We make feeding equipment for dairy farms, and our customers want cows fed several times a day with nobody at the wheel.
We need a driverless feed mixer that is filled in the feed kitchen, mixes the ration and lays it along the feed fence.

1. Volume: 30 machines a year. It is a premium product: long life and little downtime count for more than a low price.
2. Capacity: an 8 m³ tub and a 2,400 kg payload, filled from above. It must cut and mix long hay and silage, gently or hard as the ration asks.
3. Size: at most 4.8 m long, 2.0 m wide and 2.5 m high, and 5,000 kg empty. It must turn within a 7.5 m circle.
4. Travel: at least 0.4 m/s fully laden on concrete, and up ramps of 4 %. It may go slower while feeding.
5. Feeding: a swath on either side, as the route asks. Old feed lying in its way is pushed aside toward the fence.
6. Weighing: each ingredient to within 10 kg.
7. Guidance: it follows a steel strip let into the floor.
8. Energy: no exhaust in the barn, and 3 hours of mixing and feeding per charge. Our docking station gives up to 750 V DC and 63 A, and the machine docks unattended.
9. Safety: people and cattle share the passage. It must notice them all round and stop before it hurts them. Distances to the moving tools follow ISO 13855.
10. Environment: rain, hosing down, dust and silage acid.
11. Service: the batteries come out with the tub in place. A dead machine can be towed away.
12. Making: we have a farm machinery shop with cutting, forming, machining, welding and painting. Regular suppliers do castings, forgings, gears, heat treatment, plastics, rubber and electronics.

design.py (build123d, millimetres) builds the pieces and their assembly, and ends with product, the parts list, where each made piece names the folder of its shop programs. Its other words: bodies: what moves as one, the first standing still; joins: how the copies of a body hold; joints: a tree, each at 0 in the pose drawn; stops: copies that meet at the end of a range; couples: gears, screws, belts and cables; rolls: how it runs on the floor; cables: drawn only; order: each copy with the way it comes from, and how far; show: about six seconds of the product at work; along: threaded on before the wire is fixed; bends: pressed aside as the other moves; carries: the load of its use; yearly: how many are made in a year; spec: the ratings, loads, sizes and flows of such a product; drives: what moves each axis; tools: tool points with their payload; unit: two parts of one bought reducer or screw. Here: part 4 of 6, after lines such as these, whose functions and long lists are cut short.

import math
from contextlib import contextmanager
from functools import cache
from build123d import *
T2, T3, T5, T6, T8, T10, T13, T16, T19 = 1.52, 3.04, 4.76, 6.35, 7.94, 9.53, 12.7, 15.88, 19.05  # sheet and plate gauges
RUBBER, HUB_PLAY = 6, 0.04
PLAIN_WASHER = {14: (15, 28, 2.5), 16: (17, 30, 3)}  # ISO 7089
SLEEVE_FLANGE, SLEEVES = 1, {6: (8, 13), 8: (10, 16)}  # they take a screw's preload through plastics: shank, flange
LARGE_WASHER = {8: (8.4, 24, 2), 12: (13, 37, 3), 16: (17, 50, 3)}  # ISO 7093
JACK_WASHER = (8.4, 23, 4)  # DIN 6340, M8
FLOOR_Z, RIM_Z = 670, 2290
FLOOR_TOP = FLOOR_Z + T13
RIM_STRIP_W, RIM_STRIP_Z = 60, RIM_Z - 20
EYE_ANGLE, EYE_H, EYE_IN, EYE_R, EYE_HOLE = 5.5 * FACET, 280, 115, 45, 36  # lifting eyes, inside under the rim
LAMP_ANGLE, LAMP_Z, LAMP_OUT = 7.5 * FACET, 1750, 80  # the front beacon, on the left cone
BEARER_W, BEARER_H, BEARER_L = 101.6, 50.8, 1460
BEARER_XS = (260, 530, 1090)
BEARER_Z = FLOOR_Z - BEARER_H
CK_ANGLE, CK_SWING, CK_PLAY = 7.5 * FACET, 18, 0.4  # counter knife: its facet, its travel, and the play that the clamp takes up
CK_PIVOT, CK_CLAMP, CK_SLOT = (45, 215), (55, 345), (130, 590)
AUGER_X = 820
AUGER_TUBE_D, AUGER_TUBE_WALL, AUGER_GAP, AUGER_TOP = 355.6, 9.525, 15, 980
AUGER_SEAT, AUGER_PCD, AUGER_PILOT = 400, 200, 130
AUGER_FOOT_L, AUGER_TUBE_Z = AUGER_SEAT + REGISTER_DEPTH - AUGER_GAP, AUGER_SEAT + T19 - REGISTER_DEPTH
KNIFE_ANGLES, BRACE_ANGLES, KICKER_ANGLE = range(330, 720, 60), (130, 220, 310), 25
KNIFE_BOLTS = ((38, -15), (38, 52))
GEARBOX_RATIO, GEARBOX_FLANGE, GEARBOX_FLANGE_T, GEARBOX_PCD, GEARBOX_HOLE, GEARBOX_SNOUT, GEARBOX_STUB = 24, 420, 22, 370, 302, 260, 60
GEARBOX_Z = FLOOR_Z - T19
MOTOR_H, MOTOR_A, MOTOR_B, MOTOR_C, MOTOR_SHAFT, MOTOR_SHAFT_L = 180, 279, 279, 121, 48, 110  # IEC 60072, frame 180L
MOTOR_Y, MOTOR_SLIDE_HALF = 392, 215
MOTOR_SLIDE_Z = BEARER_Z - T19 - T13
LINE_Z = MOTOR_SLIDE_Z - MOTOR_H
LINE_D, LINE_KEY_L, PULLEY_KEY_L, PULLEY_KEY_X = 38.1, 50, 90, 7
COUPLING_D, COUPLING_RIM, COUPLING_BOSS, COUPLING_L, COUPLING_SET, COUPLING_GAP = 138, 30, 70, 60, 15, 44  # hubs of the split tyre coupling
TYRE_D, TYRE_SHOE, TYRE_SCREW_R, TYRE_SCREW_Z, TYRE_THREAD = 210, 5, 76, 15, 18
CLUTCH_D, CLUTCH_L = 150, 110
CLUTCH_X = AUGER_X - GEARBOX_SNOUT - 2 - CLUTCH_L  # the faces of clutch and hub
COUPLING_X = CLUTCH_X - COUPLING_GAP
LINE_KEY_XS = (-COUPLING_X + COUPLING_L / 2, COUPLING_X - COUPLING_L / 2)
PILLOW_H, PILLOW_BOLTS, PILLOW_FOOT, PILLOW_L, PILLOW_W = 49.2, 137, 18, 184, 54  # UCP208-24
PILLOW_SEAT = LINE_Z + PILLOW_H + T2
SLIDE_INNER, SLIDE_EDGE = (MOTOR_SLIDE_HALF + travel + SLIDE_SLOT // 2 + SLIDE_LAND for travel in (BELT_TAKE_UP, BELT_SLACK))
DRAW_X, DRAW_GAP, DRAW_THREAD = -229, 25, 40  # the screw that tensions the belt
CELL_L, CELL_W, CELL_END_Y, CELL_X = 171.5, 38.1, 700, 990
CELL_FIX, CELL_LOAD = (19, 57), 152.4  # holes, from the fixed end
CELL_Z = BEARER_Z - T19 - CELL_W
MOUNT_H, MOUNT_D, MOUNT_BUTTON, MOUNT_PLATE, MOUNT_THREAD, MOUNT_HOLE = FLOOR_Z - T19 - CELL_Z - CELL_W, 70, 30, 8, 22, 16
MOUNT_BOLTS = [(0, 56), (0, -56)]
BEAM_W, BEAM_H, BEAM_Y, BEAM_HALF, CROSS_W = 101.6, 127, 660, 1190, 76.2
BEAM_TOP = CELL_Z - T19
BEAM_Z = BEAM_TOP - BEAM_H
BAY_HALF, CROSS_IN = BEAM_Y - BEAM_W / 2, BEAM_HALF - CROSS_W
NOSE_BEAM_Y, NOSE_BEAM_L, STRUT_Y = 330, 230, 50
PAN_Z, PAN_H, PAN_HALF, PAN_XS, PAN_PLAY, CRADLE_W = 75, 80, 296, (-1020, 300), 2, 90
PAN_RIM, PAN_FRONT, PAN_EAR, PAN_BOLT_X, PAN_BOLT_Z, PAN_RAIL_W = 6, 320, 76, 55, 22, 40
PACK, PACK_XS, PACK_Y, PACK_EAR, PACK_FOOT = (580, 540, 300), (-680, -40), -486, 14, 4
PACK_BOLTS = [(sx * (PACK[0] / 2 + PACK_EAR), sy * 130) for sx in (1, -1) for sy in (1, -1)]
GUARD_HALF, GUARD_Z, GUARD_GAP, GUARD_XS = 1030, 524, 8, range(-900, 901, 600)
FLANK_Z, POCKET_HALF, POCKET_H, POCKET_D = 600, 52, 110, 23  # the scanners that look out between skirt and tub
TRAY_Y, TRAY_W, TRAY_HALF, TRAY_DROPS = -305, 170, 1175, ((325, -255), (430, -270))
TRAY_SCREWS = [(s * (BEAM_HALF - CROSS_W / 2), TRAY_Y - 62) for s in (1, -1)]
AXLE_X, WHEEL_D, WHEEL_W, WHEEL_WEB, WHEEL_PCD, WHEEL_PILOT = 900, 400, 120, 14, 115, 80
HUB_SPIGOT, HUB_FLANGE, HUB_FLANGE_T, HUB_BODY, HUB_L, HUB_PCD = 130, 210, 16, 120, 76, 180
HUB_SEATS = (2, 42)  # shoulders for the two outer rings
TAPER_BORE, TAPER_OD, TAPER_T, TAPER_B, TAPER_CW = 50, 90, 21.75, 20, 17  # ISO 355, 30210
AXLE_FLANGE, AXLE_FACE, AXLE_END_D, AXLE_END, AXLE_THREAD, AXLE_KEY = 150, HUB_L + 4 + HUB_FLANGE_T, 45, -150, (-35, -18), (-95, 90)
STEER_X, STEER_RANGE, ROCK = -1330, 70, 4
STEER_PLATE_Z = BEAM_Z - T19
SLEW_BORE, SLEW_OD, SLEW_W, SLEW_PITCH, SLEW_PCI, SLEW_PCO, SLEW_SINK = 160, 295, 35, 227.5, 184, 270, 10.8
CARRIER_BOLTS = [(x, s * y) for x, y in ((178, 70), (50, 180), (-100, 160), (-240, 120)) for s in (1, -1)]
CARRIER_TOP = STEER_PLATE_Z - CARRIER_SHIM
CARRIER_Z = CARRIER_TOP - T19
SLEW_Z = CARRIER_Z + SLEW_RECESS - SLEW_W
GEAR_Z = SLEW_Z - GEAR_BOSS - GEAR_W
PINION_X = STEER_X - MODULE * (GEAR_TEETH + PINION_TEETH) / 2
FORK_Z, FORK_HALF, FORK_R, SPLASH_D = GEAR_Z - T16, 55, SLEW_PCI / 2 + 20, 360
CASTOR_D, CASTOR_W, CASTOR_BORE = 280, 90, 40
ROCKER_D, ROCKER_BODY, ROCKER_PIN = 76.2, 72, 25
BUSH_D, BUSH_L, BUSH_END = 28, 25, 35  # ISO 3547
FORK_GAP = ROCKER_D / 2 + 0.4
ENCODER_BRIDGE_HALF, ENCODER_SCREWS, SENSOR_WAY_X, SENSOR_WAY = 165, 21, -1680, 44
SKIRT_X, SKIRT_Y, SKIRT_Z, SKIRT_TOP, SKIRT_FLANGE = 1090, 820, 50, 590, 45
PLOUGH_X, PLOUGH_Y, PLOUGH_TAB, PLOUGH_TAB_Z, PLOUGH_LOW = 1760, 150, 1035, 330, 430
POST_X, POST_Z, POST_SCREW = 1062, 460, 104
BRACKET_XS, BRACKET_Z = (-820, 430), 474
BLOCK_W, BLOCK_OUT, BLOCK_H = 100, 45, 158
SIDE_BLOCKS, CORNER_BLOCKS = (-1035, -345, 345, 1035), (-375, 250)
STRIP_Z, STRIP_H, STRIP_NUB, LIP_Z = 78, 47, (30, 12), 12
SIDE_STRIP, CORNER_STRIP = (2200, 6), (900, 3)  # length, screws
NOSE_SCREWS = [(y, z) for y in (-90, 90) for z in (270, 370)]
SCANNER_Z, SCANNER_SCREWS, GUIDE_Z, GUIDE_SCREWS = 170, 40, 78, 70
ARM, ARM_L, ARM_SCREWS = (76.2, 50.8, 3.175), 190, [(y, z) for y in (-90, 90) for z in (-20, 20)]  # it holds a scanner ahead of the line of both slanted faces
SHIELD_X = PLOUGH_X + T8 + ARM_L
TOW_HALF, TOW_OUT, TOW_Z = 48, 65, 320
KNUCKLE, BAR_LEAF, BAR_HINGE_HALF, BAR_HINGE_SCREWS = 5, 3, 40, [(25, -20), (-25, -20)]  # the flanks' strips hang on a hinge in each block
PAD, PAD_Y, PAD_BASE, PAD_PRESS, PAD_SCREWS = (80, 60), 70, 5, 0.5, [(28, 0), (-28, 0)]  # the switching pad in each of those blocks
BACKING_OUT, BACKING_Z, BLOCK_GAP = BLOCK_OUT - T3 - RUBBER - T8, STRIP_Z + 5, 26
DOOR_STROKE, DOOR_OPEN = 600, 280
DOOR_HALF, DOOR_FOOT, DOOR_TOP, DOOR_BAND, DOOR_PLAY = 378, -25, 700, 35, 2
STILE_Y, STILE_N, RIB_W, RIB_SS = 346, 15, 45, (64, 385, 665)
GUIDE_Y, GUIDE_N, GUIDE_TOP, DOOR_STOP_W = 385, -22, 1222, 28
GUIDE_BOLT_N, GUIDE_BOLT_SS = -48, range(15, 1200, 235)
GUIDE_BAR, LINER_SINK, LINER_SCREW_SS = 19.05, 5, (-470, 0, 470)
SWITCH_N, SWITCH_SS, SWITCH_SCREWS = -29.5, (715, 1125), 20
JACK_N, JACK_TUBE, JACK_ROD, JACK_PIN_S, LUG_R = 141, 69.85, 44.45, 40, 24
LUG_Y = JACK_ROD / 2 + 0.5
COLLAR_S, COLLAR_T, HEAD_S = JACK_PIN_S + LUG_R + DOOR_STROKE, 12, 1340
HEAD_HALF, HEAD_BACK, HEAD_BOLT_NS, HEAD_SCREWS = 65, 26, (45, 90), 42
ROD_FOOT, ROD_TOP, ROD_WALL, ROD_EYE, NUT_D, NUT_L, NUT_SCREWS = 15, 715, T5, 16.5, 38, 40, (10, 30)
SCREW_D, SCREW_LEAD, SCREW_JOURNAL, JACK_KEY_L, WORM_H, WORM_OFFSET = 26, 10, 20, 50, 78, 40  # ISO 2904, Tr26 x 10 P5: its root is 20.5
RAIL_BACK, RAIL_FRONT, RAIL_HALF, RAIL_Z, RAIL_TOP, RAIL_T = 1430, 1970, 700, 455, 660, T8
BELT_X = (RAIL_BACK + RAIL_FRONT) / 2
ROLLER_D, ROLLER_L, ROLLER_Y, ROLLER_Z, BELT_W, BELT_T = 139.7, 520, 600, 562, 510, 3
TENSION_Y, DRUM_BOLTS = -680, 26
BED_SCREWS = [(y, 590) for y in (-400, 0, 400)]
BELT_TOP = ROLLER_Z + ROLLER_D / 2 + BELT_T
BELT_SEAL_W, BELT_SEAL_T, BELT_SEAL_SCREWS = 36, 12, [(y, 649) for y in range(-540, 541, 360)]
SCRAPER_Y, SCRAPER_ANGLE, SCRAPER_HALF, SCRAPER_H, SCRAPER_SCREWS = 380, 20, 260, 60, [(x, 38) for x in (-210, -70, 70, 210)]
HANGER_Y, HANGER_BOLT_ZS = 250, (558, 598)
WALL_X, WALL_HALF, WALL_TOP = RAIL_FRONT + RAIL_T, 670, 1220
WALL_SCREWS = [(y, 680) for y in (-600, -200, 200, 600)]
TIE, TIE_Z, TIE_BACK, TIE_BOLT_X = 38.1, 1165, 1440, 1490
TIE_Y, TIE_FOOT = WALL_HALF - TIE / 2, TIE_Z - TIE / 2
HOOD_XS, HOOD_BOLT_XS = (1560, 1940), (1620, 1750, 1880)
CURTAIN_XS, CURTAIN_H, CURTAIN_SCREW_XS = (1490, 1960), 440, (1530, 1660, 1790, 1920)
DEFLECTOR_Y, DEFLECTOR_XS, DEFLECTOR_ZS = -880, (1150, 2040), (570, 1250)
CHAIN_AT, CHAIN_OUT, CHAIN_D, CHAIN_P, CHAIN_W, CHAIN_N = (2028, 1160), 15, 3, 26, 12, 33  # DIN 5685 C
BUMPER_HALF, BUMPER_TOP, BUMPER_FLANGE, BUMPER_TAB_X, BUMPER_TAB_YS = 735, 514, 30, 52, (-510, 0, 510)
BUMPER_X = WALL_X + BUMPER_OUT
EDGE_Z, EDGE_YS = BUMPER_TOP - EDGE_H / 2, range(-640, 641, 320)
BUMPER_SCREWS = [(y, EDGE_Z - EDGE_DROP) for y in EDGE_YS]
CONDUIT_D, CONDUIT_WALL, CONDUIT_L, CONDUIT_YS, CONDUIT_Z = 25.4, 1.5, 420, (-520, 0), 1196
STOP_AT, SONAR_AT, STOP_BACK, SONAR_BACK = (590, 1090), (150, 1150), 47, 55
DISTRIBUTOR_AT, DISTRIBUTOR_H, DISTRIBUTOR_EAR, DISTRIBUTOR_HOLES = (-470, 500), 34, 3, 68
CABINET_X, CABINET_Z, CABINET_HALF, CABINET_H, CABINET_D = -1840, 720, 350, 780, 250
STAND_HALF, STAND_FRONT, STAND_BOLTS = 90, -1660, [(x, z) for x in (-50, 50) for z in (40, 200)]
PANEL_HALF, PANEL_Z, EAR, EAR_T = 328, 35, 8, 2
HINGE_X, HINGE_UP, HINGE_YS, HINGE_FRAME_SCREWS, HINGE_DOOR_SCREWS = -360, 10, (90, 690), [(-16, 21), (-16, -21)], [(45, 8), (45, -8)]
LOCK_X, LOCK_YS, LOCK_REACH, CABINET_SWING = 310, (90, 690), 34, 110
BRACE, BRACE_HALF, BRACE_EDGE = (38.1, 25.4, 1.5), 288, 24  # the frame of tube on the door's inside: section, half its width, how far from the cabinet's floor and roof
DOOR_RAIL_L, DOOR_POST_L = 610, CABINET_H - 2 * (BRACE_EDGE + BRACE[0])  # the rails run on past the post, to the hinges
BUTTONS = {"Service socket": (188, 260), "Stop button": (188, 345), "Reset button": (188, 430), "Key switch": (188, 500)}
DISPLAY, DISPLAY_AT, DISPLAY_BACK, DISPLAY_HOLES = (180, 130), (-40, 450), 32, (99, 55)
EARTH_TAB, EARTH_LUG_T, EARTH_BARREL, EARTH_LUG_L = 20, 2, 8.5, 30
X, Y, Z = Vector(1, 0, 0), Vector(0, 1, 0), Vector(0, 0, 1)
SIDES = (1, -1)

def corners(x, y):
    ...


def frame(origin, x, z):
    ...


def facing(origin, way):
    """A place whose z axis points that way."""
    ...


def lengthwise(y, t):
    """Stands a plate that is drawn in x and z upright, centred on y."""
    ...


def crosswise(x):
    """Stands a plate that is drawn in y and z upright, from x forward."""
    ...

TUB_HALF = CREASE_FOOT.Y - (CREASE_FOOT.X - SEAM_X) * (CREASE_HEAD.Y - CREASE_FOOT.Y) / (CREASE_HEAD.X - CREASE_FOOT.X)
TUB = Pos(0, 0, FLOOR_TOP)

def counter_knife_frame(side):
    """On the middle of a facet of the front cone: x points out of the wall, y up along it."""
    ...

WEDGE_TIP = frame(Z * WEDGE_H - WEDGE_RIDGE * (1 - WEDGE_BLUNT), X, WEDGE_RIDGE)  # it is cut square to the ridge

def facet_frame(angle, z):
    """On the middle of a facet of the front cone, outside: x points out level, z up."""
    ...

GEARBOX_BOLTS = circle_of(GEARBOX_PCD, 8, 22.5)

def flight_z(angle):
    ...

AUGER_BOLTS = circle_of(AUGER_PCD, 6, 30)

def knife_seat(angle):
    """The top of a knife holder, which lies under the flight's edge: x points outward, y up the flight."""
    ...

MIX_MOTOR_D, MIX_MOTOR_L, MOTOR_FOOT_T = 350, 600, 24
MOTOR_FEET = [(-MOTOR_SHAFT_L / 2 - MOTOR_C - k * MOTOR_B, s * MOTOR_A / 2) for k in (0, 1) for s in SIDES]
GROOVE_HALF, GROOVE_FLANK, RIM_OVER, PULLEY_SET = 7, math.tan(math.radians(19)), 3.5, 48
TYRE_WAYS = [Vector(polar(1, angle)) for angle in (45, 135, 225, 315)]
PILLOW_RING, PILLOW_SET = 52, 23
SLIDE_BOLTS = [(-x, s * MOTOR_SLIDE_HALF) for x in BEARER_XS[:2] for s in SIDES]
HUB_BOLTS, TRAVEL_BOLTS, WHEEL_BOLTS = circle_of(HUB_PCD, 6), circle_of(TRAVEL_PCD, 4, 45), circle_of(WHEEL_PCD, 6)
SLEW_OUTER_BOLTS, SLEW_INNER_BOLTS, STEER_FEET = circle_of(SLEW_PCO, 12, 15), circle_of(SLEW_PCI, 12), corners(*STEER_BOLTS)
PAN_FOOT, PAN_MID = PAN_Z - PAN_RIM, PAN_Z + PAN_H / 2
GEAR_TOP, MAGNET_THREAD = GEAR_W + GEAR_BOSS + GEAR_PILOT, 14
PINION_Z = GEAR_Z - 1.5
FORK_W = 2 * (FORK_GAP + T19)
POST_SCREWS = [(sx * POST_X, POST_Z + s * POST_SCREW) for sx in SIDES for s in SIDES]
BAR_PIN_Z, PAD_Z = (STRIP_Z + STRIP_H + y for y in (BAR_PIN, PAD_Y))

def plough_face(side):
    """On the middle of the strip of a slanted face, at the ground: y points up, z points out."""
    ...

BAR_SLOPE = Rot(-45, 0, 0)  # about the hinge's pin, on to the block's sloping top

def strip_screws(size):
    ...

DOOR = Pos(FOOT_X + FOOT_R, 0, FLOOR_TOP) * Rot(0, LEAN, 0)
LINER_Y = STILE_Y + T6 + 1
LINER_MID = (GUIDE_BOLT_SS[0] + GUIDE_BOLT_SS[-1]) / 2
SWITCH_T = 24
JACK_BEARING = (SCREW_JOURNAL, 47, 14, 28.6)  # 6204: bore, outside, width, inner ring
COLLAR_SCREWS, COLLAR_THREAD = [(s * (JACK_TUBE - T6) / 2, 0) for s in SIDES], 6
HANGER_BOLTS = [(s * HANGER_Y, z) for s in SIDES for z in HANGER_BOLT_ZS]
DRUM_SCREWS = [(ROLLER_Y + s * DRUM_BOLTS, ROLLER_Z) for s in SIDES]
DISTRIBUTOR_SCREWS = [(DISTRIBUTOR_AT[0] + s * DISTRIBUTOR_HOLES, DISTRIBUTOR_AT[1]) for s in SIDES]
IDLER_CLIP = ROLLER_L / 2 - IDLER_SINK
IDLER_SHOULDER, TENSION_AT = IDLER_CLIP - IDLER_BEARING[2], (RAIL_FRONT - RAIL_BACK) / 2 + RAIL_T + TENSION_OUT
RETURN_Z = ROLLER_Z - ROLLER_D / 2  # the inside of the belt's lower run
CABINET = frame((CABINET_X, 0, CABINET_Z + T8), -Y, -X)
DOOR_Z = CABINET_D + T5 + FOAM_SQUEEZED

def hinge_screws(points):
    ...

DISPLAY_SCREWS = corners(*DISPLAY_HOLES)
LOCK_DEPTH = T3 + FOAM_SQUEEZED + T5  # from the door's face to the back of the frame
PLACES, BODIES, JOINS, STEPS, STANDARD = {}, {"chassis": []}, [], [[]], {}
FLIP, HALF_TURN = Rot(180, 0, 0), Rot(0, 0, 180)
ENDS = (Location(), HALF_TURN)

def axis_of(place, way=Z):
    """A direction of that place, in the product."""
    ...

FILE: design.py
def listed(vector):
    return [round(v, 4) for v in Vector(vector)]


def copy(name, place, body="chassis"):
    PLACES.setdefault(name, []).append(place)
    BODIES.setdefault(body, []).append(f"{name}-{len(PLACES[name])}")
    return BODIES[body][-1]


def step(copies, *moves):
    """The moves lead from the copies' place outward."""
    way = {"from": listed(moves[0].normalized()), "travel": round(moves[0].length)} if len(moves) == 1 else {"path": [listed(move) for move in moves]} if moves else {}
    STEPS[-1].append({"put": copies, **way})


def fit(name, place, *moves, body="chassis", weld=(), press=()):
    new = copy(name, place, body)
    step([new], *moves)
    JOINS.extend([new, other, kind] for kind, others in (("weld", weld), ("press", press)) for other in others)
    return new


def unit(parts, *moves):
    """The parts of one bought unit, each a name, a place and a body."""
    new = [copy(*part) for part in parts]
    step(new, *moves)
    return new


@contextmanager
def group(name, *moves):
    STEPS.append([])
    yield
    steps = STEPS.pop()
    STEPS[-1].append({"group": name, "steps": steps})
    step(["@" + name], *moves)


def fasten(kind, standard, size, reach, places, body, then=()):
    name = f"{kind} {size}"
    STANDARD[name] = f"{standard} {size}"
    new = [copy(name, place, body) for place in places]
    step(new, axis_of(places[0]) * reach, *then)
    return new


def screws(kind, d, length, place, points=((0, 0),), body="chassis", clear=3, then=()):
    """Screws whose heads bear on z = 0 of the place."""
    standard = {"Hex bolt": "ISO4017", "Cap screw": "ISO4762", "Button screw": "ISO7380", "Set screw": "ISO4026"}[kind]
    return fasten(kind, standard, f"M{d}x{length}", length + clear, [place * Pos(p) for p in points], body, then)


def nuts(d, place, points=((0, 0),), body="chassis"):
    return fasten("Locking nut", "ISO7040", f"M{d}", 2 * d, [place * Pos(p) for p in points], body)


def plain_washers(d, place, points):
    """They bridge wide holes and slots. Gives the place on their top, for a head or nut."""
    fasten("Plain washer", "ISO7089", f"M{d}", 30, [place * Pos(p) for p in points], "chassis")
    return place * Pos(0, 0, PLAIN_WASHER[d][2])


def end_screw(d, length, place, body):
    """A large washer and its screw, on the end of a shaft."""
    fit(f"Washer M{d}", place, axis_of(place) * 30, body=body)
    screws("Hex bolt", d, length, place * Pos(0, 0, LARGE_WASHER[d][2]), body=body)


def sleeved_screws(d, length, place, points):
    step([copy(f"Sleeve M{d}", place * Pos(p)) for p in points], axis_of(place) * length)
    screws("Button screw", d, length, place * Pos(0, 0, SLEEVE_FLANGE), points)


def set_screw(hub, z, shaft, length, body):
    screws("Set screw", 8, length, hub * facing((-shaft / 2 - length, 0, z), -X), body=body)


def earth(place, host, *then, body="chassis"):
    """A tab welded to the host, with a strap's lug screwed to it."""
    fit("Earth tab", place, axis_of(place, X) * 40, body=body, weld=[host])
    fit("Earth lug", place, axis_of(place) * 20, body=body)
    screws("Cap screw", 6, 8, place * Pos(0, 0, EARTH_LUG_T), body=body, clear=10, then=then)


def mirrored(points):
    """The same points, seen from the other face of a plate."""
    return [(x, -y) for x, y in points]


def on_x(x, way, y=0, z=0):
    """A face across the machine that looks forward (1) or back (-1), with the points (y, z) in it."""
    return frame((x, y, z), Y, X) * (Location() if way > 0 else FLIP)


def across(points, way):
    return points if way > 0 else mirrored(points)


def hub_frame(side):
    return frame((AXLE_X, side * BAY_HALF, WHEEL_D / 2), X, Y * side)


def cell_frame(end, side, z):
    return Pos(end * CELL_X, side * CELL_END_Y, z) * ENDS[side > 0]


def line_frame(x, way=1, y=0):
    """Along the line shaft, with the keys on top."""
    return frame((x, y, LINE_Z), Z, X * way)


def pan_end_frame(way):
    """On an end of the battery pan, with x outward."""
    return Pos(PAN_XS[way > 0] - way * (PAN_PLAY + T8), PACK_Y, PAN_MID) * Rot(0, 90 - 90 * way, 0)


def auger_frame(end, z):
    return Pos(end * AUGER_X, 0, z) * ENDS[end < 0]


STEER, LAMP = Pos(STEER_X, 0, 0), facet_frame(LAMP_ANGLE, LAMP_Z)
WHEEL_JOINTS, AUGER_JOINTS, KNIFE_JOINTS = {1: "left wheel", -1: "right wheel"}, {1: "front auger", -1: "rear auger"}, {1: "right knife", -1: "left knife"}
STEERED_JOINTS = {1: "left steered wheel", -1: "right steered wheel"}
LOCK_JOINTS = dict(zip(("lower lock", "upper lock"), LOCK_YS))
SKIRTS, BAR_JOINTS = [turn * Pos(0, -SKIRT_Y, 0) for turn in ENDS], ("right flank bar", "left flank bar")
EARTHS = {
    "nose beam": frame((-1390, NOSE_BEAM_Y, BEAM_TOP + EARTH_TAB), Z, Y),
    "cross beam": frame((-BEAM_HALF - EARTH_TAB, 500, 480), -X, Z),
    "tub": frame((-BEARER_XS[2] - BEARER_W / 2 - EARTH_TAB, 600, 645), -X, -Z),
    "cabinet": frame((CABINET_X + EARTH_TAB, 300, 780), X, Y),
    "panel": CABINET * frame((-270, 165, PANEL_Z + EARTH_TAB), Z, X),
    "door": CABINET * frame((-225, 90, DOOR_Z - EARTH_TAB), -Z, X),
}


def weld_chassis():
    middle = BEAM_Z + BEAM_H / 2
    sides = {s: fit("Side beam", ENDS[s < 0] * frame((-BEAM_HALF, BEAM_Y, middle), Y, X), Z * 200) for s in SIDES}
    cross = {e: fit("Cross beam", frame((e * (BEAM_HALF - CROSS_W / 2), -BAY_HALF, middle), X, Y), Z * 200, weld=sides.values()) for e in SIDES}
    noses = [fit("Nose beam", frame((-BEAM_HALF, s * NOSE_BEAM_Y, middle), Y, -X), Z * 200, weld=[cross[-1]]) for s in SIDES]
    plate = fit("Steering plate", STEER * Pos(0, 0, STEER_PLATE_Z), -Z * 100, weld=[cross[-1], *noses])
    cheeks = [fit("Stand cheek", lengthwise(s * (STAND_HALF - T6 / 2), T6), Z * 200, weld=[plate]) for s in SIDES]
    fit("Stand top", Pos(CABINET_X, 0, CABINET_Z), Z * 100, weld=cheeks)
    fit("Nose plate", crosswise(T3 - PLOUGH_X), -X * 100, weld=[plate])
    struts = [fit("Nose strut", lengthwise(s * STRUT_Y, T10), X * 100, weld=[cross[1]]) for s in SIDES]
    nose = fit("Nose plate", crosswise(PLOUGH_X - T3 - T10), X * 100, weld=struts)
    fit("Tow eye", Pos(PLOUGH_X, 0, TOW_Z) * HALF_TURN, X * 100, weld=[nose])
    for way, x in zip((-1, 1), PAN_XS):
        cradle = fit("Pan cradle", crosswise(x - T13 * (way < 0)), -Z * 450, weld=sides.values())
        fit("Pan rail", Pos(x, PACK_Y, PAN_FOOT) * ENDS[way > 0], X * -way * 100, weld=[cradle])
        fit("Pan lug", pan_end_frame(way) * Pos(PAN_BOLT_X, T8 - PAN_FRONT, 0) * lengthwise(0, T19), X * way * 100, weld=[cradle])
    for s, skirt in zip((-1, 1), SKIRTS):
        fit("Wheel hanger", Pos(AXLE_X, 0, WHEEL_D / 2) * lengthwise(s * (BAY_HALF - T19 / 2), T19), -Z * 500, weld=[sides[s], cross[1]])
        for e in SIDES:
            fit("Cell pad", cell_frame(e, s, BEAM_TOP), Z * 100, weld=[sides[s]])
            fit("Skirt post", skirt * Pos(e * POST_X, 2 * T3, POST_Z) * Rot(0, 90 - 90 * e, 0), Y * s * 150, weld=[sides[s]])
        for x in BRACKET_XS:
            fit("Skirt bracket", skirt * Pos(x, T3, BRACKET_Z), Y * s * 150, weld=[sides[s]])
    earth(EARTHS["nose beam"], noses[0])
    earth(EARTHS["cross beam"], cross[-1])
    fit("Cable bush", Pos(SENSOR_WAY_X, 0, BEAM_Z), Z * 60, press=[plate])


def fit_drive_wheel(side):
    hub, out, body = hub_frame(side), Y * side, WHEEL_JOINTS[side]
    outer, inner = hub * Pos(0, 0, HUB_SEATS[1]), hub * Pos(0, 0, HUB_SEATS[0]) * FLIP
    housing = fit("Hub housing", hub, out * 250)
    screws("Cap screw", 12, 30, hub * Pos(0, 0, HUB_FLANGE_T), HUB_BOLTS)
    rings = [unit([("Taper outer ring", seat, "chassis"), ("Taper inner ring", seat, body)], out * way * 200) for seat, way in ((outer, 1), (inner, -1))]
    fit("Shaft seal", hub * Pos(0, 0, HUB_L) * FLIP, out * 150, press=[housing])
    axle = fit("Wheel axle", hub, out * 400, body=body)
    JOINS.extend([ring, holder, "press"] for pair in rings for ring, holder in zip(pair, (housing, axle)))
    fit("Lock nut", inner * Pos(0, 0, TAPER_T), out * -150, body=body)
    fit("Axle key", hub * Pos(0, 0, AXLE_KEY[0]), X * 50, body=body)
    unit([("Travel gearmotor", hub, "chassis"), ("Travel output", hub, body)], out * -140, -Z * 400)
    screws("Hex bolt", 12, 35, hub, TRAVEL_BOLTS)
    fit("Drive wheel", hub * Pos(0, 0, AXLE_FACE), out * 250, body=body)
    screws("Hex bolt", 16, 30, hub * Pos(0, 0, AXLE_FACE + WHEEL_WEB), WHEEL_BOLTS, body)


def fit_steering():
    drive, pin = Pos(PINION_X, 0, CARRIER_TOP), frame((STEER_X - FORK_W / 2, 0, CASTOR_D / 2), Y, X)
    with group("steering carrier", -Z * 400):
        fit("Steering carrier", STEER * Pos(0, 0, CARRIER_Z))
        step([copy("Carrier shim", STEER * Pos(*at, CARRIER_TOP)) for at in CARRIER_BOLTS], Z * 20)
    screws("Hex bolt", 12, 35, STEER * Pos(0, 0, CARRIER_Z) * FLIP, CARRIER_BOLTS)
    unit([("Steering gearmotor", drive, "chassis"), ("Steering output", drive * HALF_TURN, "pinion")], Z * 350)
    screws("Hex bolt", 8, 30, Pos(PINION_X, 0, CARRIER_Z) * FLIP, STEER_FEET)
    unit([("Slewing outer ring", STEER * Pos(0, 0, SLEW_Z + SLEW_W) * FLIP, "chassis"), ("Slewing inner ring", STEER * Pos(0, 0, SLEW_Z), "steer")], -Z * 400)
    screws("Cap screw", 10, 40, STEER * Pos(0, 0, SLEW_Z + SLEW_SINK) * FLIP, SLEW_OUTER_BOLTS)
    fit("Steering pinion", Pos(PINION_X, 0, PINION_Z) * HALF_TURN, -Z * 350, body="pinion")
    end_screw(12, 25, Pos(PINION_X, 0, PINION_Z) * FLIP, "pinion")
    fit("Steering gear", STEER * Pos(0, 0, GEAR_Z), -Z * 350, body="steer")
    with group("fork", -Z * 350):
        plate = fit("Fork plate", STEER * Pos(0, 0, FORK_Z), body="steer")
        cheeks = [fit("Fork cheek", Pos(STEER_X, 0, CASTOR_D / 2) * crosswise(x), -Z * 100, body="steer", weld=[plate]) for x in (FORK_GAP, -FORK_GAP - T19)]
        for s in SIDES:
            fit("Fork web", Pos(STEER_X, 0, CASTOR_D / 2) * lengthwise(s * (FORK_HALF - T19 / 2), T19), Y * s * 100, body="steer", weld=[plate, *cheeks])
        fit("Splash disc", STEER * Pos(0, 0, FORK_Z), Z * 50, body="steer", weld=[plate])
    screws("Hex bolt", 10, 60, STEER * Pos(0, 0, FORK_Z) * FLIP, SLEW_INNER_BOLTS, "steer")
    with group("rocker", -Z * 200):
        axle = fit("Rocker axle", frame((STEER_X, 0, CASTOR_D / 2), X, Y), body="rocker")
        for s in SIDES:
            fit("Rocker bush", facing((STEER_X + s * (BUSH_END - BUSH_L), 0, CASTOR_D / 2), X * s), X * s * 50, body="rocker", press=[axle])
    fit("Rocker pin", pin, -X * 130, body="steer")
    end_screw(12, 20, pin * Pos(0, 0, FORK_W), "steer")
    for s in SIDES:
        wheel = frame((STEER_X, s * (ROCKER_BODY + CASTOR_W / 2), CASTOR_D / 2), X, Y * s)
        unit([("Steered wheel", wheel, STEERED_JOINTS[s]), ("Wheel sleeve", wheel, "rocker")], Y * s * 700)
        end_screw(16, 30, wheel * Pos(0, 0, CASTOR_W / 2), "rocker")
    fit("Encoder magnet", STEER * Pos(0, 0, GEAR_Z + GEAR_TOP), Z * 400, body="steer")
    with group("encoder", Z * 350):
        fit("Encoder bridge", STEER * Pos(0, 0, BEAM_Z))
        fit("Steering encoder", STEER * Pos(0, 0, BEAM_Z), -Z * 50)
        screws("Cap screw", 4, 12, STEER * Pos(0, 0, BEAM_Z + T5), [(0, s * ENCODER_SCREWS) for s in SIDES])
    screws("Hex bolt", 8, 20, STEER * Pos(0, 0, BEAM_Z + T5), [(0, s * ENCODER_BRIDGE_HALF) for s in SIDES])


def fit_packs_and_cells():
    with group("battery", -Y * 650):
        pan = fit("Battery pan", Pos(0, PACK_Y, PAN_Z))
        for way in SIDES:
            fit("Pan end", pan_end_frame(way), X * way * 50, weld=[pan])
        for x in PACK_XS:
            fit("Battery pack", Pos(x, PACK_Y, PAN_Z + T8), Z * 650)
            screws("Hex bolt", 8, 12, Pos(x, PACK_Y, PAN_Z + T8 + PACK_FOOT), PACK_BOLTS)
    for way in SIDES:
        screws("Hex bolt", 10, 25, pan_end_frame(way) * frame((PAN_BOLT_X, -PAN_FRONT, 0), X, -Y), [(0, s * PAN_BOLT_Z) for s in SIDES])
    fit("Cable tray", Pos(0, 0, BEAM_TOP), Z * 250)
    step([copy("Grommet", Pos(*at, BEAM_TOP + T3)) for at in TRAY_DROPS], Z * 20)
    screws("Button screw", 6, 12, Pos(0, 0, BEAM_TOP + T3), TRAY_SCREWS)
    for k, (end, side) in enumerate(corners(1, 1), 1):
        cell = cell_frame(end, side, CELL_Z)
        with group(f"load cell {k}", Z * 200):
            fit("Load cell", cell)
            fit("Load mount", cell * Pos(0, CELL_LOAD, CELL_W), Z * 50)
            screws("Hex bolt", 16, 55, cell * Pos(0, CELL_LOAD, 0) * FLIP)
        screws("Hex bolt", 16, 55, cell_frame(end, side, CELL_Z + CELL_W), [(0, y) for y in CELL_FIX])


DRAW = Pos(DRAW_X, MOTOR_Y + SLIDE_EDGE + DRAW_GAP + T13, MOTOR_SLIDE_Z + T13 / 2)


def knife_frame(side):
    return TUB * HALF_TURN * counter_knife_frame(side)


def weld_tub():
    floor = fit("Tub floor", Pos(0, 0, FLOOR_Z))
    walls = [fit("Side wall", turn * TUB * lengthwise(TUB_HALF - T5 / 2, T5), axis_of(turn, Y) * 100, weld=[floor]) for turn in ENDS]
    cones = {}
    for turn, wall, other, names in zip(ENDS, walls, walls[::-1], (("Front cone left", "Front cone right"), ("Rear cone right", "Rear cone left"))):
        first = cones[names[0]] = fit(names[0], turn * TUB, axis_of(turn, X) * 300, weld=[floor, wall])
        second = cones[names[1]] = fit(names[1], turn * TUB, axis_of(turn, X) * 300, weld=[floor, other, first])
        wedge = fit("Wedge", turn * TUB * Pos(0, TUB_HALF - T5, 0), Z * 1700, weld=[floor, wall])
        fit("Wedge cap", turn * TUB * Pos(0, TUB_HALF - T5, 0) * WEDGE_TIP, Z * 1000, weld=[wedge, wall])
        bow = fit("Rim bow", turn * Pos(0, 0, RIM_STRIP_Z), Z * 100, weld=[first, second])
        for s, cone in zip(SIDES, (first, second)):
            eye = turn * facet_frame(s * EYE_ANGLE, RIM_STRIP_Z)
            fit("Lifting eye", eye * lengthwise(0, T16), axis_of(eye, X) * -200, Z * 400, weld=[cone, bow])
        fit("Rim bar", turn * Pos(0, TUB_HALF - T5, RIM_STRIP_Z), Z * 100, weld=[wall])
    bearers = {e * x: fit("Bearer", frame((e * x, -BEARER_L / 2, BEARER_Z + BEARER_H / 2), X, Y), -Z * 100, weld=[floor]) for e in SIDES for x in BEARER_XS}
    for e in SIDES:
        fit("Seat ring", Pos(e * AUGER_X, 0, GEARBOX_Z), -Z * 100, weld=[floor])
        fit("Pillow hanger", on_x(e * BEARER_XS[0], 1, z=PILLOW_SEAT), -Z * 100, weld=[bearers[e * BEARER_XS[0]]])
        for s in SIDES:
            fit("Tub foot", Pos(e * CELL_X, s * (CELL_END_Y - CELL_LOAD), FLOOR_Z - T19) * ENDS[e < 0], -Z * 200, weld=[floor, bearers[e * BEARER_XS[2]]])
    for x in BEARER_XS[:2]:
        fit("Motor rail", Pos(-x, MOTOR_Y, BEARER_Z - T19), -Z * 200, weld=[bearers[-x]])
    fit("Draw lug", DRAW * lengthwise(-T13 / 2, T13), -Z * 100, weld=[bearers[-BEARER_XS[0]]])
    guides = []
    for s in SIDES:
        front, rear = (cones[f"{end} cone {hand}"] for end, hand in (("Front", "left" if s > 0 else "right"), ("Rear", "right" if s > 0 else "left")))
        fit("Conveyor hanger", Pos(RAIL_BACK - RAIL_T, s * HANGER_Y, 0), -Z * 250, weld=[floor])
        lug = fit("Tie lug", Pos(TIE_BOLT_X, s * TIE_Y, TIE_FOOT - T13 / 2) * (Location() if s > 0 else FLIP), X * 600, weld=[front])
        fit("Far gusset" if s > 0 else "Near gusset", lengthwise(s * TIE_Y, T10), X * 600, weld=[front, lug])
        fit("Jack bracket", DOOR * lengthwise(s * (HEAD_HALF + T10 / 2), T10), X * 300, weld=[front])
        guides.append(fit("Door guide", DOOR * lengthwise(s * (GUIDE_Y + T6 / 2), T6), X * 700, weld=[front]))
        for z in (T8 / 2, -T8 / 2 - T6 - CK_PLAY):
            fit("Knife cheek", knife_frame(s) * Pos(0, 0, z), axis_of(knife_frame(s), X) * 400, weld=[rear])
    fit("Door stop", DOOR * Pos(GUIDE_N - DOOR_STOP_W / 2, 0, DOOR_FOOT - T16), X * 700, weld=guides)
    fit("Beacon bracket", LAMP, axis_of(LAMP, X) * 200, weld=[cones["Front cone left"]])
    earth(EARTHS["tub"], bearers[-BEARER_XS[2]])


def fit_mixing_drive():
    """A new belt goes through the gap of the front coupling, with its tyre off, and over the foot of the unbolted pillow block; the shaft stays in place."""
    line, motor = "line shaft", Pos(0, MOTOR_Y, 0)
    with group("line shaft", -Z * 450):
        fit("Line shaft", line_frame(0), body=line)
        fit("Pulley key", line_frame(PULLEY_KEY_X), Z * 30, body=line)
        fit("Line pulley", line_frame(0), X * 600, body=line)
        set_screw(line_frame(0), PULLEY_SET, LINE_D, 20, line)
        STEPS[-1].append({"put": [copy("V-belt", on_x(0, 1, z=LINE_Z))], "in_place": "wound"})  # an endless belt, slipped over the shaft's end and worked into the grooves
        for e in SIDES:
            ring, hub = line_frame(e * BEARER_XS[0], e), line_frame(e * COUPLING_X, -e)
            unit([("Pillow block", on_x(e * BEARER_XS[0], 1, z=LINE_Z), "chassis"), ("Pillow ring", ring, line)], X * e * 300)
            set_screw(ring, PILLOW_SET, LINE_D, 8, line)
            fit("Line key", line_frame(LINE_KEY_XS[e > 0]), Z * 250, body=line)
            fit("Coupling hub", hub, X * e * 100, body=line)
            set_screw(hub, COUPLING_L - COUPLING_SET, LINE_D, 16, line)
            fit("Pillow shim", Pos(e * BEARER_XS[0], 0, PILLOW_SEAT - T2), Z * 50)
    for e in SIDES:
        foot, bolts = Pos(e * BEARER_XS[0], 0, LINE_Z + PILLOW_H - PILLOW_FOOT) * FLIP, [(0, s * PILLOW_BOLTS / 2) for s in SIDES]
        screws("Hex bolt", 14, 55, plain_washers(14, foot, bolts), bolts)
        nuts(14, plain_washers(14, Pos(e * BEARER_XS[0], 0, PILLOW_SEAT + T10), bolts), bolts)
    with group("mixing motor", -Z * 500):
        unit([("Mixing motor", motor * Pos(0, 0, LINE_Z), "chassis"), ("Mixing rotor", line_frame(0, y=MOTOR_Y), "mixing rotor")])
        fit("Motor pulley", line_frame(0, y=MOTOR_Y), X * 150, body="mixing rotor")
        set_screw(line_frame(0, y=MOTOR_Y), PULLEY_SET, MOTOR_SHAFT, 16, "mixing rotor")
        fit("Motor slide", motor * Pos(0, 0, MOTOR_SLIDE_Z), Z * 100)
        screws("Hex bolt", 12, 55, motor * Pos(0, 0, MOTOR_SLIDE_Z + T13), MOTOR_FEET)
        nuts(12, motor * Pos(0, 0, MOTOR_SLIDE_Z - MOTOR_FOOT_T) * FLIP, MOTOR_FEET)
    screws("Hex bolt", 16, 30, plain_washers(16, motor * Pos(0, 0, MOTOR_SLIDE_Z) * FLIP, SLIDE_BOLTS), SLIDE_BOLTS)
    screws("Hex bolt", 8, 55, DRAW * facing((0, 0, 0), Y))
    for e, end in ((1, "Front"), (-1, "Rear")):
        seat, hub = Pos(e * AUGER_X, 0, GEARBOX_Z) * ENDS[e < 0], line_frame(e * CLUTCH_X, e)
        with group(f"{end.lower()} gearbox", -Z * 1000):
            unit([(f"{end} gearbox", seat, "chassis"), (f"{end} gearbox input", line_frame(e * AUGER_X, -e), line), (f"{end} gearbox output", auger_frame(e, GEARBOX_Z), AUGER_JOINTS[e])])
            fit("Overload clutch", hub, X * -e * 100, body=line)
            set_screw(hub, CLUTCH_L - COUPLING_SET, LINE_D, 16, line)
        screws("Hex bolt", 16, 40, seat * Pos(0, 0, -GEARBOX_FLANGE_T) * FLIP, GEARBOX_BOLTS)
        for turn in ENDS:
            half = hub * Pos(0, 0, -COUPLING_GAP / 2) * turn
            fit("Coupling tyre", half, axis_of(half, Y) * 80, -Z * 350, body=line)
            for way in TYRE_WAYS[:2]:
                screws("Hex bolt", 8, 20, half * frame(way * TYRE_SCREW_R, Z, way), [(s * (COUPLING_GAP / 2 + TYRE_SCREW_Z), 0) for s in SIDES], line, then=[axis_of(half, Y) * 60, -Z * 450])


def bolt_down_tub():
    for end, side in corners(1, 1):
        plate = cell_frame(end, side, FLOOR_Z - T19 - MOUNT_PLATE) * Pos(0, CELL_LOAD, 0) * FLIP
        step([copy("Washer M12", plate * Pos(at)) for at in MOUNT_BOLTS], X * -end * 80)
        screws("Hex bolt", 12, 25, plate * Pos(0, 0, LARGE_WASHER[12][2]), MOUNT_BOLTS, then=[X * -end * 80])


def fit_auger(end):
    base, body = auger_frame(end, FLOOR_TOP), AUGER_JOINTS[end]
    with group(body, Z * 450, Y * -50 * end, Z * 1250):
        foot = fit("Auger foot", base * Pos(0, 0, AUGER_GAP), body=body)
        ring = fit("Auger ring", base * Pos(0, 0, AUGER_SEAT), Z * 100, body=body, weld=[foot])
        tube = fit("Auger tube", base * Pos(0, 0, AUGER_TUBE_Z), Z * 100, body=body, weld=[ring])
        fit("Lifting bar", base * Pos(0, 0, AUGER_TOP - T19), Z * 100, body=body, weld=[tube])
        flights = []
        for k, name in enumerate(("Bottom flight", "Second flight", "Third flight", "Top flight")):
            place = base * Rot(0, 0, 180 * k) * Pos(0, 0, flight_z(180 * k))
            flights.append(fit(name, place, Z * 1100, body=body, weld=[*[foot] * (k < 2), *[tube] * (k > 0), *flights[-1:]]))
        for name, angles in (("Flight brace", BRACE_ANGLES), ("Kicker", [KICKER_ANGLE])):
            for angle in angles:
                place = base * Rot(0, 0, angle) * Pos(0, 0, flight_z(angle))
                away = axis_of(place, X) * 700 + Z * (-70 if name == "Flight brace" else 70)
                fit(name, place * lengthwise(0, T10), away, body=body, weld=[flights[angle // 180], *([foot] if name == "Flight brace" else [])])
        for angle in KNIFE_ANGLES:
            seat = base * knife_seat(angle)
            fit("Knife holder", seat, axis_of(seat, X) * 400, body=body, weld=[flights[angle // 180]])
            fit("Knife", seat, axis_of(seat, X) * 400, body=body)
            screws("Hex bolt", 16, 25, seat * Pos(0, 0, T6), KNIFE_BOLTS, body)
    screws("Hex bolt", 20, 45, base * Pos(0, 0, AUGER_SEAT + T19), AUGER_BOLTS, body)
    fit("Auger cap", base * Pos(0, 0, AUGER_TOP) * FLIP, Z * 700, body=body)
    screws("Hex bolt", 16, 25, base * Pos(0, 0, AUGER_TOP + T3), body=body)


def fit_counter_knife(side):
    place, outside = knife_frame(side), T8 / 2 + T6
    fit("Counter knife", place * Pos(0, 0, -T8 / 2), axis_of(place, X) * 400, body=KNIFE_JOINTS[side])
    screws("Hex bolt", 12, 40, place * Pos(0, 0, outside), (CK_PIVOT, CK_CLAMP))
    nuts(12, place * Pos(0, 0, -outside - CK_PLAY) * FLIP, mirrored((CK_PIVOT, CK_CLAMP)))


def guide_face(side):
    """The outer face of a door guide; x is n."""
    return DOOR * frame((0, side * (GUIDE_Y + T6), 0), X, Y * side)


def fit_door():
    leaf, out, up = DOOR * Pos(0, 0, DOOR_OPEN), axis_of(DOOR, X), axis_of(DOOR)
    head, rod = DOOR * Pos(JACK_N, 0, HEAD_S), leaf * Pos(JACK_N, 0, 0)
    with group("door", out * 400):
        plate = fit("Door plate", leaf * Pos(0, 0, DOOR_FOOT), body="door")
        stiles = [fit("Door stile", leaf * lengthwise(s * (STILE_Y + T6 / 2), T6), out * 150, body="door", weld=[plate]) for s in SIDES]
        ribs = [fit("Door rib", leaf * Pos(0, 0, s), out * 150, body="door", weld=[plate, *stiles]) for s in RIB_SS]
        for s in SIDES:
            fit("Door lug", leaf * lengthwise(s * (LUG_Y + T10 / 2), T10), out * 150, body="door", weld=[plate, ribs[0]])
    for s in SIDES:
        liner = DOOR * Pos(0, 0, LINER_MID) * (Location() if s > 0 else FLIP)
        with group(f"{'left' if s > 0 else 'right'} liner", out * 400):
            fit("Guide bar", liner * Pos(GUIDE_BOLT_N, GUIDE_Y - GUIDE_BAR / 2, 0))
            fit("Guide liner", liner, Y * -s * 50)
            sleeved_screws(6, 20, liner * frame((GUIDE_BOLT_N, LINER_Y + LINER_SINK, 0), Z, -Y), [(at, 0) for at in LINER_SCREW_SS])
        screws("Hex bolt", 8, 20, guide_face(s), [(GUIDE_BOLT_N, -s * at) for at in GUIDE_BOLT_SS])
    for at in SWITCH_SS:
        switch = guide_face(-1) * Pos(SWITCH_N, at, 0)
        fit("Door switch", switch, -Y * 500)
        screws("Cap screw", 4, 30, switch * Pos(0, 0, SWITCH_T), [(0, s * SWITCH_SCREWS) for s in SIDES])
    with group("jack", out * 300):
        fit("Jack head", head)
        with group("jack tube", up * -100):
            fit("Jack flange", head * Pos(0, 0, -T19), up * 50, weld=[fit("Jack tube", DOOR * Pos(JACK_N, 0, COLLAR_S + COLLAR_T))])
        seat = head * Pos(0, 0, -JACK_BEARING[2])
        _, inner = unit([("Jack bearing outer", seat, "chassis"), ("Jack bearing inner", seat, "jack screw")], up * 100)
        with group("jack rod", up * -850):
            screw, _ = unit([("Jack screw", head, "jack screw"), ("Jack nut", rod * Pos(0, 0, ROD_TOP), "door")])
            fit("Jack rod", rod * Pos(0, 0, ROD_FOOT), up * -450, body="door")
            for s in SIDES:
                screws("Button screw", 5, 8, rod * frame((0, s * JACK_ROD / 2, ROD_TOP), Z, Y * s), [(-z, 0) for z in NUT_SCREWS], "door")
        JOINS.append([inner, screw, "press"])
        fit("Jack collar", DOOR * Pos(JACK_N, 0, COLLAR_S), up * -450)
        screws("Cap screw", 3, 16, DOOR * Pos(JACK_N, 0, COLLAR_S) * FLIP, COLLAR_SCREWS)
        fit("Jack key", head * Pos(0, 0, WORM_H / 2), out * 100, body="jack screw")
        unit([("Door gearmotor", head, "chassis"), ("Door output", head, "jack screw")], up * 150)
        screws("Cap screw", 6, 35, head * Pos(0, 0, -T19 - T6) * FLIP, corners(HEAD_SCREWS, HEAD_SCREWS))
        fit("Jack washer", head * Pos(0, 0, WORM_H), up * 30, body="jack screw")
        screws("Hex bolt", 8, 16, head * Pos(0, 0, WORM_H + JACK_WASHER[2]), body="jack screw")
    for s in SIDES:
        screws("Hex bolt", 10, 25, DOOR * frame((0, s * (HEAD_HALF + T10), HEAD_S - T19 / 2), X, Y * s), [(n, 0) for n in HEAD_BOLT_NS])
    screws("Hex bolt", 16, 90, rod * facing((0, -LUG_Y - T10, JACK_PIN_S), -Y), body="door")  # a pin: its nut is only run up to the lug
    nuts(16, rod * facing((0, LUG_Y + T10, JACK_PIN_S), Y), body="door")


def fit_front_beacon():
    fit("Beacon", LAMP * Pos(LAMP_OUT, 0, 0), Z * 25, axis_of(LAMP, X) * 200)
    fit("Panel nut M22", LAMP * Pos(LAMP_OUT, 0, -T5) * FLIP, -Z * 50)

def fit_skirt():
    def strip_on(face, kind, size, covers, body="chassis"):
        fit(f"{kind} strip", face * Pos(0, 0, BLOCK_OUT - T3), axis_of(face) * 100, body=body, weld=covers)
        fit(f"{kind} lip", face * Pos(0, 0, BACKING_OUT + T8), -Z * 130, body=body)
        fit(f"{kind} backing", face * Pos(0, 0, BACKING_OUT), -Z * 130, body=body)
        screws("Button screw", 8, 16, face * Pos(0, 0, BLOCK_OUT), strip_screws(size), body)

    def switching_bar(sheet, face, body):
        out, pins = axis_of(face), [face * Pos(x, BAR_PIN_Z, KNUCKLE) for x in SIDE_BLOCKS]
        for pin in pins:
            JOINS.append([unit([("Bar hinge base", pin, "chassis"), ("Bar hinge leaf", pin * BAR_SLOPE, body)], out * 100)[0], sheet, "weld"])
        for x in SIDE_BLOCKS:
            pad = face * Pos(x, PAD_Z, 0)
            unit([("Pad base", pad, "chassis"), ("Pad foam", pad, "chassis")], out * 100)
            screws("Button screw", 5, 8, pad * Pos(0, 0, -T3) * FLIP, PAD_SCREWS)
        with group(body, out * 100):
            covers = [copy("Swing block", face * Pos(x, STRIP_Z + STRIP_H, 0), body) for x in SIDE_BLOCKS]
            step(covers)
            strip_on(face, "Side", SIDE_STRIP, covers, body)
        for pin in pins:
            screws("Button screw", 5, 8, pin * BAR_SLOPE * Pos(0, 0, KNUCKLE + T3), BAR_HINGE_SCREWS, body)

    for turn, name in zip(ENDS, ("Front plough", "Rear plough")):
        ahead, nose = axis_of(turn, X), turn * on_x(PLOUGH_X, 1, z=SCANNER_Z)
        with group(name.lower(), ahead * 1000):
            sheet = fit(name, turn)
            for s in SIDES:
                face = turn * plough_face(s)
                strip_on(face, "Corner", CORNER_STRIP, [fit("Strip block", face * Pos(-s * x, STRIP_Z + STRIP_H, 0), axis_of(face) * 100, weld=[sheet]) for x in CORNER_BLOCKS])
            fit("Grommet", nose, ahead * 20)
            fit("Strip sensor", turn * on_x(PLOUGH_X - T3, -1, z=GUIDE_Z), ahead * -800)
            screws("Button screw", 5, 10, turn * on_x(PLOUGH_X, 1, z=GUIDE_Z), [(s * GUIDE_SCREWS, 0) for s in SIDES])
        screws("Button screw", 8, 12, turn * on_x(PLOUGH_X, 1), NOSE_SCREWS)
        with group(name.lower() + " scanner", ahead * 200):
            arm = fit("Scanner arm", nose * Pos(0, 0, T8), ahead * 100, weld=[fit("Arm flange", nose)])
            shield = turn * on_x(SHIELD_X, 1, z=SCANNER_Z)
            fit("Scanner shield", shield, ahead * 100, weld=[arm])
            fit("Scanner", shield * Pos(0, 0, T5), ahead * 150)
            screws("Button screw", 5, 12, shield * FLIP, [(0, s * SCANNER_SCREWS) for s in SIDES])
        screws("Button screw", 8, 20, nose * Pos(0, 0, T8), ARM_SCREWS)
    for skirt, name, bar in zip(SKIRTS, ("right skirt", "left skirt"), BAR_JOINTS):
        face, guard = skirt * frame((0, 0, 0), X, -Y), skirt * Pos(0, SKIRT_Y - BEAM_Y - BEAM_W / 2, 0)
        with group(name + " guard", axis_of(face) * 200):
            pocket = guard * frame((0, POCKET_D + T3, FLANK_Z), -X, -Y)  # the scanner stands on its head, so that its plane lies above the skirt
            fit("Scanner pocket", pocket, axis_of(face) * -50, weld=[fit("Gap guard", guard * frame((0, 0, 0), X, -Y))])
            fit("Scanner", pocket * Pos(0, 0, T3), axis_of(face) * 100)
            screws("Button screw", 5, 10, pocket * FLIP, [(0, s * SCANNER_SCREWS) for s in SIDES])
        screws("Button screw", 6, 12, guard * frame((0, -T3, GUARD_Z), X, -Y), [(x, 0) for x in GUARD_XS])
        with group(name, axis_of(face) * 150):
            switching_bar(fit("Skirt side", skirt), face, bar)
        screws("Button screw", 8, 16, face, POST_SCREWS)
        screws("Button screw", 8, 12, face, [(x, BRACKET_Z) for x in BRACKET_XS])


def roller_frame(side):
    return on_x(BELT_X, 1, side * ROLLER_Y, ROLLER_Z)


def fit_deflector():
    hook = facing((CHAIN_AT[0], DEFLECTOR_Y - T3, CHAIN_AT[1]), -Y)
    with group("deflector", -Y * 400):
        fit("Deflector", Pos(0, DEFLECTOR_Y, 0), -Y * 50, weld=[fit("Deflector hood", Pos(0, DEFLECTOR_Y, TIE_FOOT))])
        fit("Chain spacer", hook, -Y * 50)
        fit("Chain", Pos(CHAIN_AT[0], DEFLECTOR_Y - T3 - CHAIN_OUT - CHAIN_D / 2, CHAIN_AT[1] + 2.5), -Y * 50)
        screws("Hex bolt", 5, 30, hook * Pos(0, 0, CHAIN_OUT + CHAIN_D))
        nuts(5, hook * Pos(0, 0, -T3) * FLIP)
    screws("Hex bolt", 8, 55, Pos(0, -TIE_Y, TIE_FOOT + TIE), [(x, 0) for x in HOOD_BOLT_XS])
    nuts(8, Pos(0, -TIE_Y, TIE_FOOT - T5) * FLIP, [(x, 0) for x in HOOD_BOLT_XS])


def fit_conveyor():
    back, idler, drum = RAIL_BACK - RAIL_T, roller_frame(-1), roller_frame(1)
    with group("conveyor", -Z * 18, X * 900):
        bed = fit("Slider bed", Pos(BELT_X, 0, 0))
        blades = [Pos(BELT_X, 0, RETURN_Z) * turn * Pos(0, -SCRAPER_Y, 0) * Rot(0, 0, SCRAPER_ANGLE) * frame((0, 0, 0), X, -Y) for turn in ENDS]
        for blade in blades:
            fit("Scraper holder", blade * Pos(0, 0, -T3), -Z * 150, weld=[bed])
        for blade in blades:
            fit("Belt scraper", blade, -Z * 100)
            step([copy("Washer M8", blade * Pos(*at, RUBBER)) for at in SCRAPER_SCREWS], axis_of(blade) * 20)
            screws("Hex bolt", 8, 25, blade * Pos(0, 0, RUBBER + LARGE_WASHER[8][2]), SCRAPER_SCREWS)
            nuts(8, blade * Pos(0, 0, -T3) * FLIP, mirrored(SCRAPER_SCREWS))
        unit([("Drum stator", drum, "chassis"), ("Drum shell", drum, "belt drum")], Y * 150)
        with group("idler", -Y * 150):
            tube = fit("Idler tube", idler, body="idler")
            ends = [idler * turn for turn in (Location(), FLIP)]
            axle = fit("Idler axle", idler, X * 650)
            hubs = [fit("Idler hub", end * Pos(0, 0, ROLLER_L / 2), axis_of(end) * 100, body="idler", weld=[tube]) for end in ends]
            for end, hub in zip(ends, hubs):
                seat = end * Pos(0, 0, IDLER_SHOULDER)
                outer, _ = unit([("Idler bearing outer", seat, "idler"), ("Idler bearing inner", seat, "chassis")], axis_of(end) * 100)
                JOINS.append([outer, hub, "press"])
                JOINS.append([fit("Circlip", end * Pos(0, 0, IDLER_CLIP), axis_of(end) * 70), axle, "snap"])
                fit("Idler seal", end * Pos(0, 0, ROLLER_L / 2) * FLIP, axis_of(end) * 70, body="idler", press=[hub])
        fit("Cross belt", on_x(BELT_X, 1, z=ROLLER_Z), X * 600)
        for way, name, x in ((-1, "Rear rail", back), (1, "Front rail", RAIL_FRONT)):
            face, lug = on_x(x + (way > 0) * RAIL_T, way), frame((BELT_X + way * TENSION_AT, TENSION_Y, ROLLER_Z), X * way, -Y)
            with group(name.lower(), X * way * 100):
                fit("Tension lug", lug, X * way * 50, weld=[fit(name, crosswise(x))])
            screws("Button screw", 6, 16, face, across(BED_SCREWS, way))
            screws("Hex bolt", 8, 20, face, across(DRUM_SCREWS, way))
            fasten("Nut", "ISO4032", "M10", 20, [lug * FLIP], "chassis")  # locks the tension screw against its lug
            screws("Hex bolt", 10, 110, lug * Pos(0, 0, T10))
            inner = x + (way < 0) * RAIL_T
            fit("Belt seal", frame((inner, 0, BELT_TOP), X * -way, Y * way), Z * 100)
            sleeved_screws(8, 20, on_x(inner - way * BELT_SEAL_T, -way), across(BELT_SEAL_SCREWS, -way))
        fit("Distributor", on_x(back, -1, *DISTRIBUTOR_AT), -X * 100)
        screws("Cap screw", 5, 8, on_x(back - DISTRIBUTOR_EAR, -1), mirrored(DISTRIBUTOR_SCREWS))
    screws("Hex bolt", 8, 20, on_x(back - T10, -1), mirrored(HANGER_BOLTS))
    with group("front wall", X * 700):
        wall = fit("Front wall", Pos(WALL_X, 0, 0))
        for s, name in ((-1, "Near tie"), (1, "Far tie")):
            fit(name, on_x(TIE_BACK, 1, s * TIE_Y, TIE_Z), Y * s * 100, weld=[wall])
        for y in CONDUIT_YS:
            start = facing((WALL_X - CONDUIT_D / 2, y, CONDUIT_Z), Y)
            tube = fit("Conduit", start, -X * 100, weld=[wall])
            for end in (start * FLIP, start * Pos(0, 0, CONDUIT_L)):
                fit("Conduit bush", end, axis_of(end) * 20, -X * 100, press=[tube])
        for name, nut, at in (("Stop button", "Button cap", STOP_AT), ("Sonar", "Panel nut M30", SONAR_AT)):
            fit(name, on_x(WALL_X + T3, 1, *at), X * 100)
            fit(nut, on_x(WALL_X, -1, *at), -X * 600)
        fit_deflector()
    for s in SIDES:
        screws("Hex bolt", 10, 50, Pos(TIE_BOLT_X, s * TIE_Y, TIE_Z + TIE / 2), clear=75)
    fit("Rail cover", Pos(WALL_X + T3, 0, 0), X * 200)
    screws("Button screw", 8, 16, on_x(WALL_X + 2 * T3, 1), WALL_SCREWS)
    with group("bumper", X * 200):
        sheet = fit("Bumper", Pos(BUMPER_X, 0, 0))
        for at in BUMPER_SCREWS:
            fit("Bumper spacer", on_x(WALL_X, 1, *at), -X * 50, weld=[sheet])
        fit("Safety edge", on_x(BUMPER_X + T3, 1, z=EDGE_Z), X * 100)
        screws("Button screw", 6, 12, Pos(BUMPER_X + BUMPER_TAB_X, 0, BUMPER_TOP + T3), [(0, y) for y in BUMPER_TAB_YS])
    screws("Hex bolt", 8, 60, on_x(RAIL_FRONT, -1), mirrored(BUMPER_SCREWS))
    fit("Curtain", Pos(0, 0, TIE_Z) * lengthwise(WALL_HALF + RUBBER / 2, RUBBER), Y * 300)
    fit("Curtain strip", Pos(0, 0, TIE_Z) * lengthwise(WALL_HALF + RUBBER + T3 / 2, T3), Y * 300)
    screws("Button screw", 5, 16, facing((0, WALL_HALF + RUBBER + T3, TIE_Z), Y), [(x, 0) for x in CURTAIN_SCREW_XS])


def fit_cabinet_door(door):
    body, face = "cabinet door", door * Pos(0, 0, T3)
    sheet, middle = fit("Cabinet door", door, body=body), door * Pos(0, CABINET_H / 2, -BRACE[1] / 2)
    rails = [fit("Cabinet door rail", middle * frame((BRACE_HALF - DOOR_RAIL_L, s * (DOOR_POST_L + BRACE[0]) / 2, 0), Y, X), X * 50, body=body, weld=[sheet]) for s in SIDES]
    for s in SIDES:
        fit("Cabinet door post", middle * frame((s * (BRACE_HALF - BRACE[0] / 2), -DOOR_POST_L / 2, 0), -X, Y), X * 50, body=body, weld=[sheet, *rails])
    earth(EARTHS["door"], sheet, body=body)
    for name, at in BUTTONS.items():
        fit(name, face * Pos(at), -X * 100, body=body)
        fit("Panel nut M22", door * Pos(at) * FLIP, X * 100, body=body)
    fit("Operator panel", face * Pos(DISPLAY_AT), -X * 100, body=body)
    screws("Cap screw", 4, 8, door * Pos(DISPLAY_AT) * FLIP, DISPLAY_SCREWS, body)
    for y in HINGE_YS:
        pin = face * Pos(HINGE_X, y, HINGE_UP)
        unit([("Hinge base", pin, "chassis"), ("Hinge leaf", pin, body)], -X * 50)
    screws("Button screw", 5, 10, door * FLIP, mirrored(hinge_screws(HINGE_DOOR_SCREWS)), body)
    for name, y in LOCK_JOINTS.items():
        lock = face * Pos(LOCK_X, y)
        unit([("Lock housing", lock, body), ("Lock insert", lock, name)], -X * 50)
        fit("Panel nut M22", door * Pos(LOCK_X, y) * FLIP, X * 100, body=body)
        fit("Lock tongue", lock, X * 50, body=name)
        screws("Cap screw", 6, 8, lock * Pos(0, 0, -LOCK_DEPTH - 3) * FLIP, body=name)
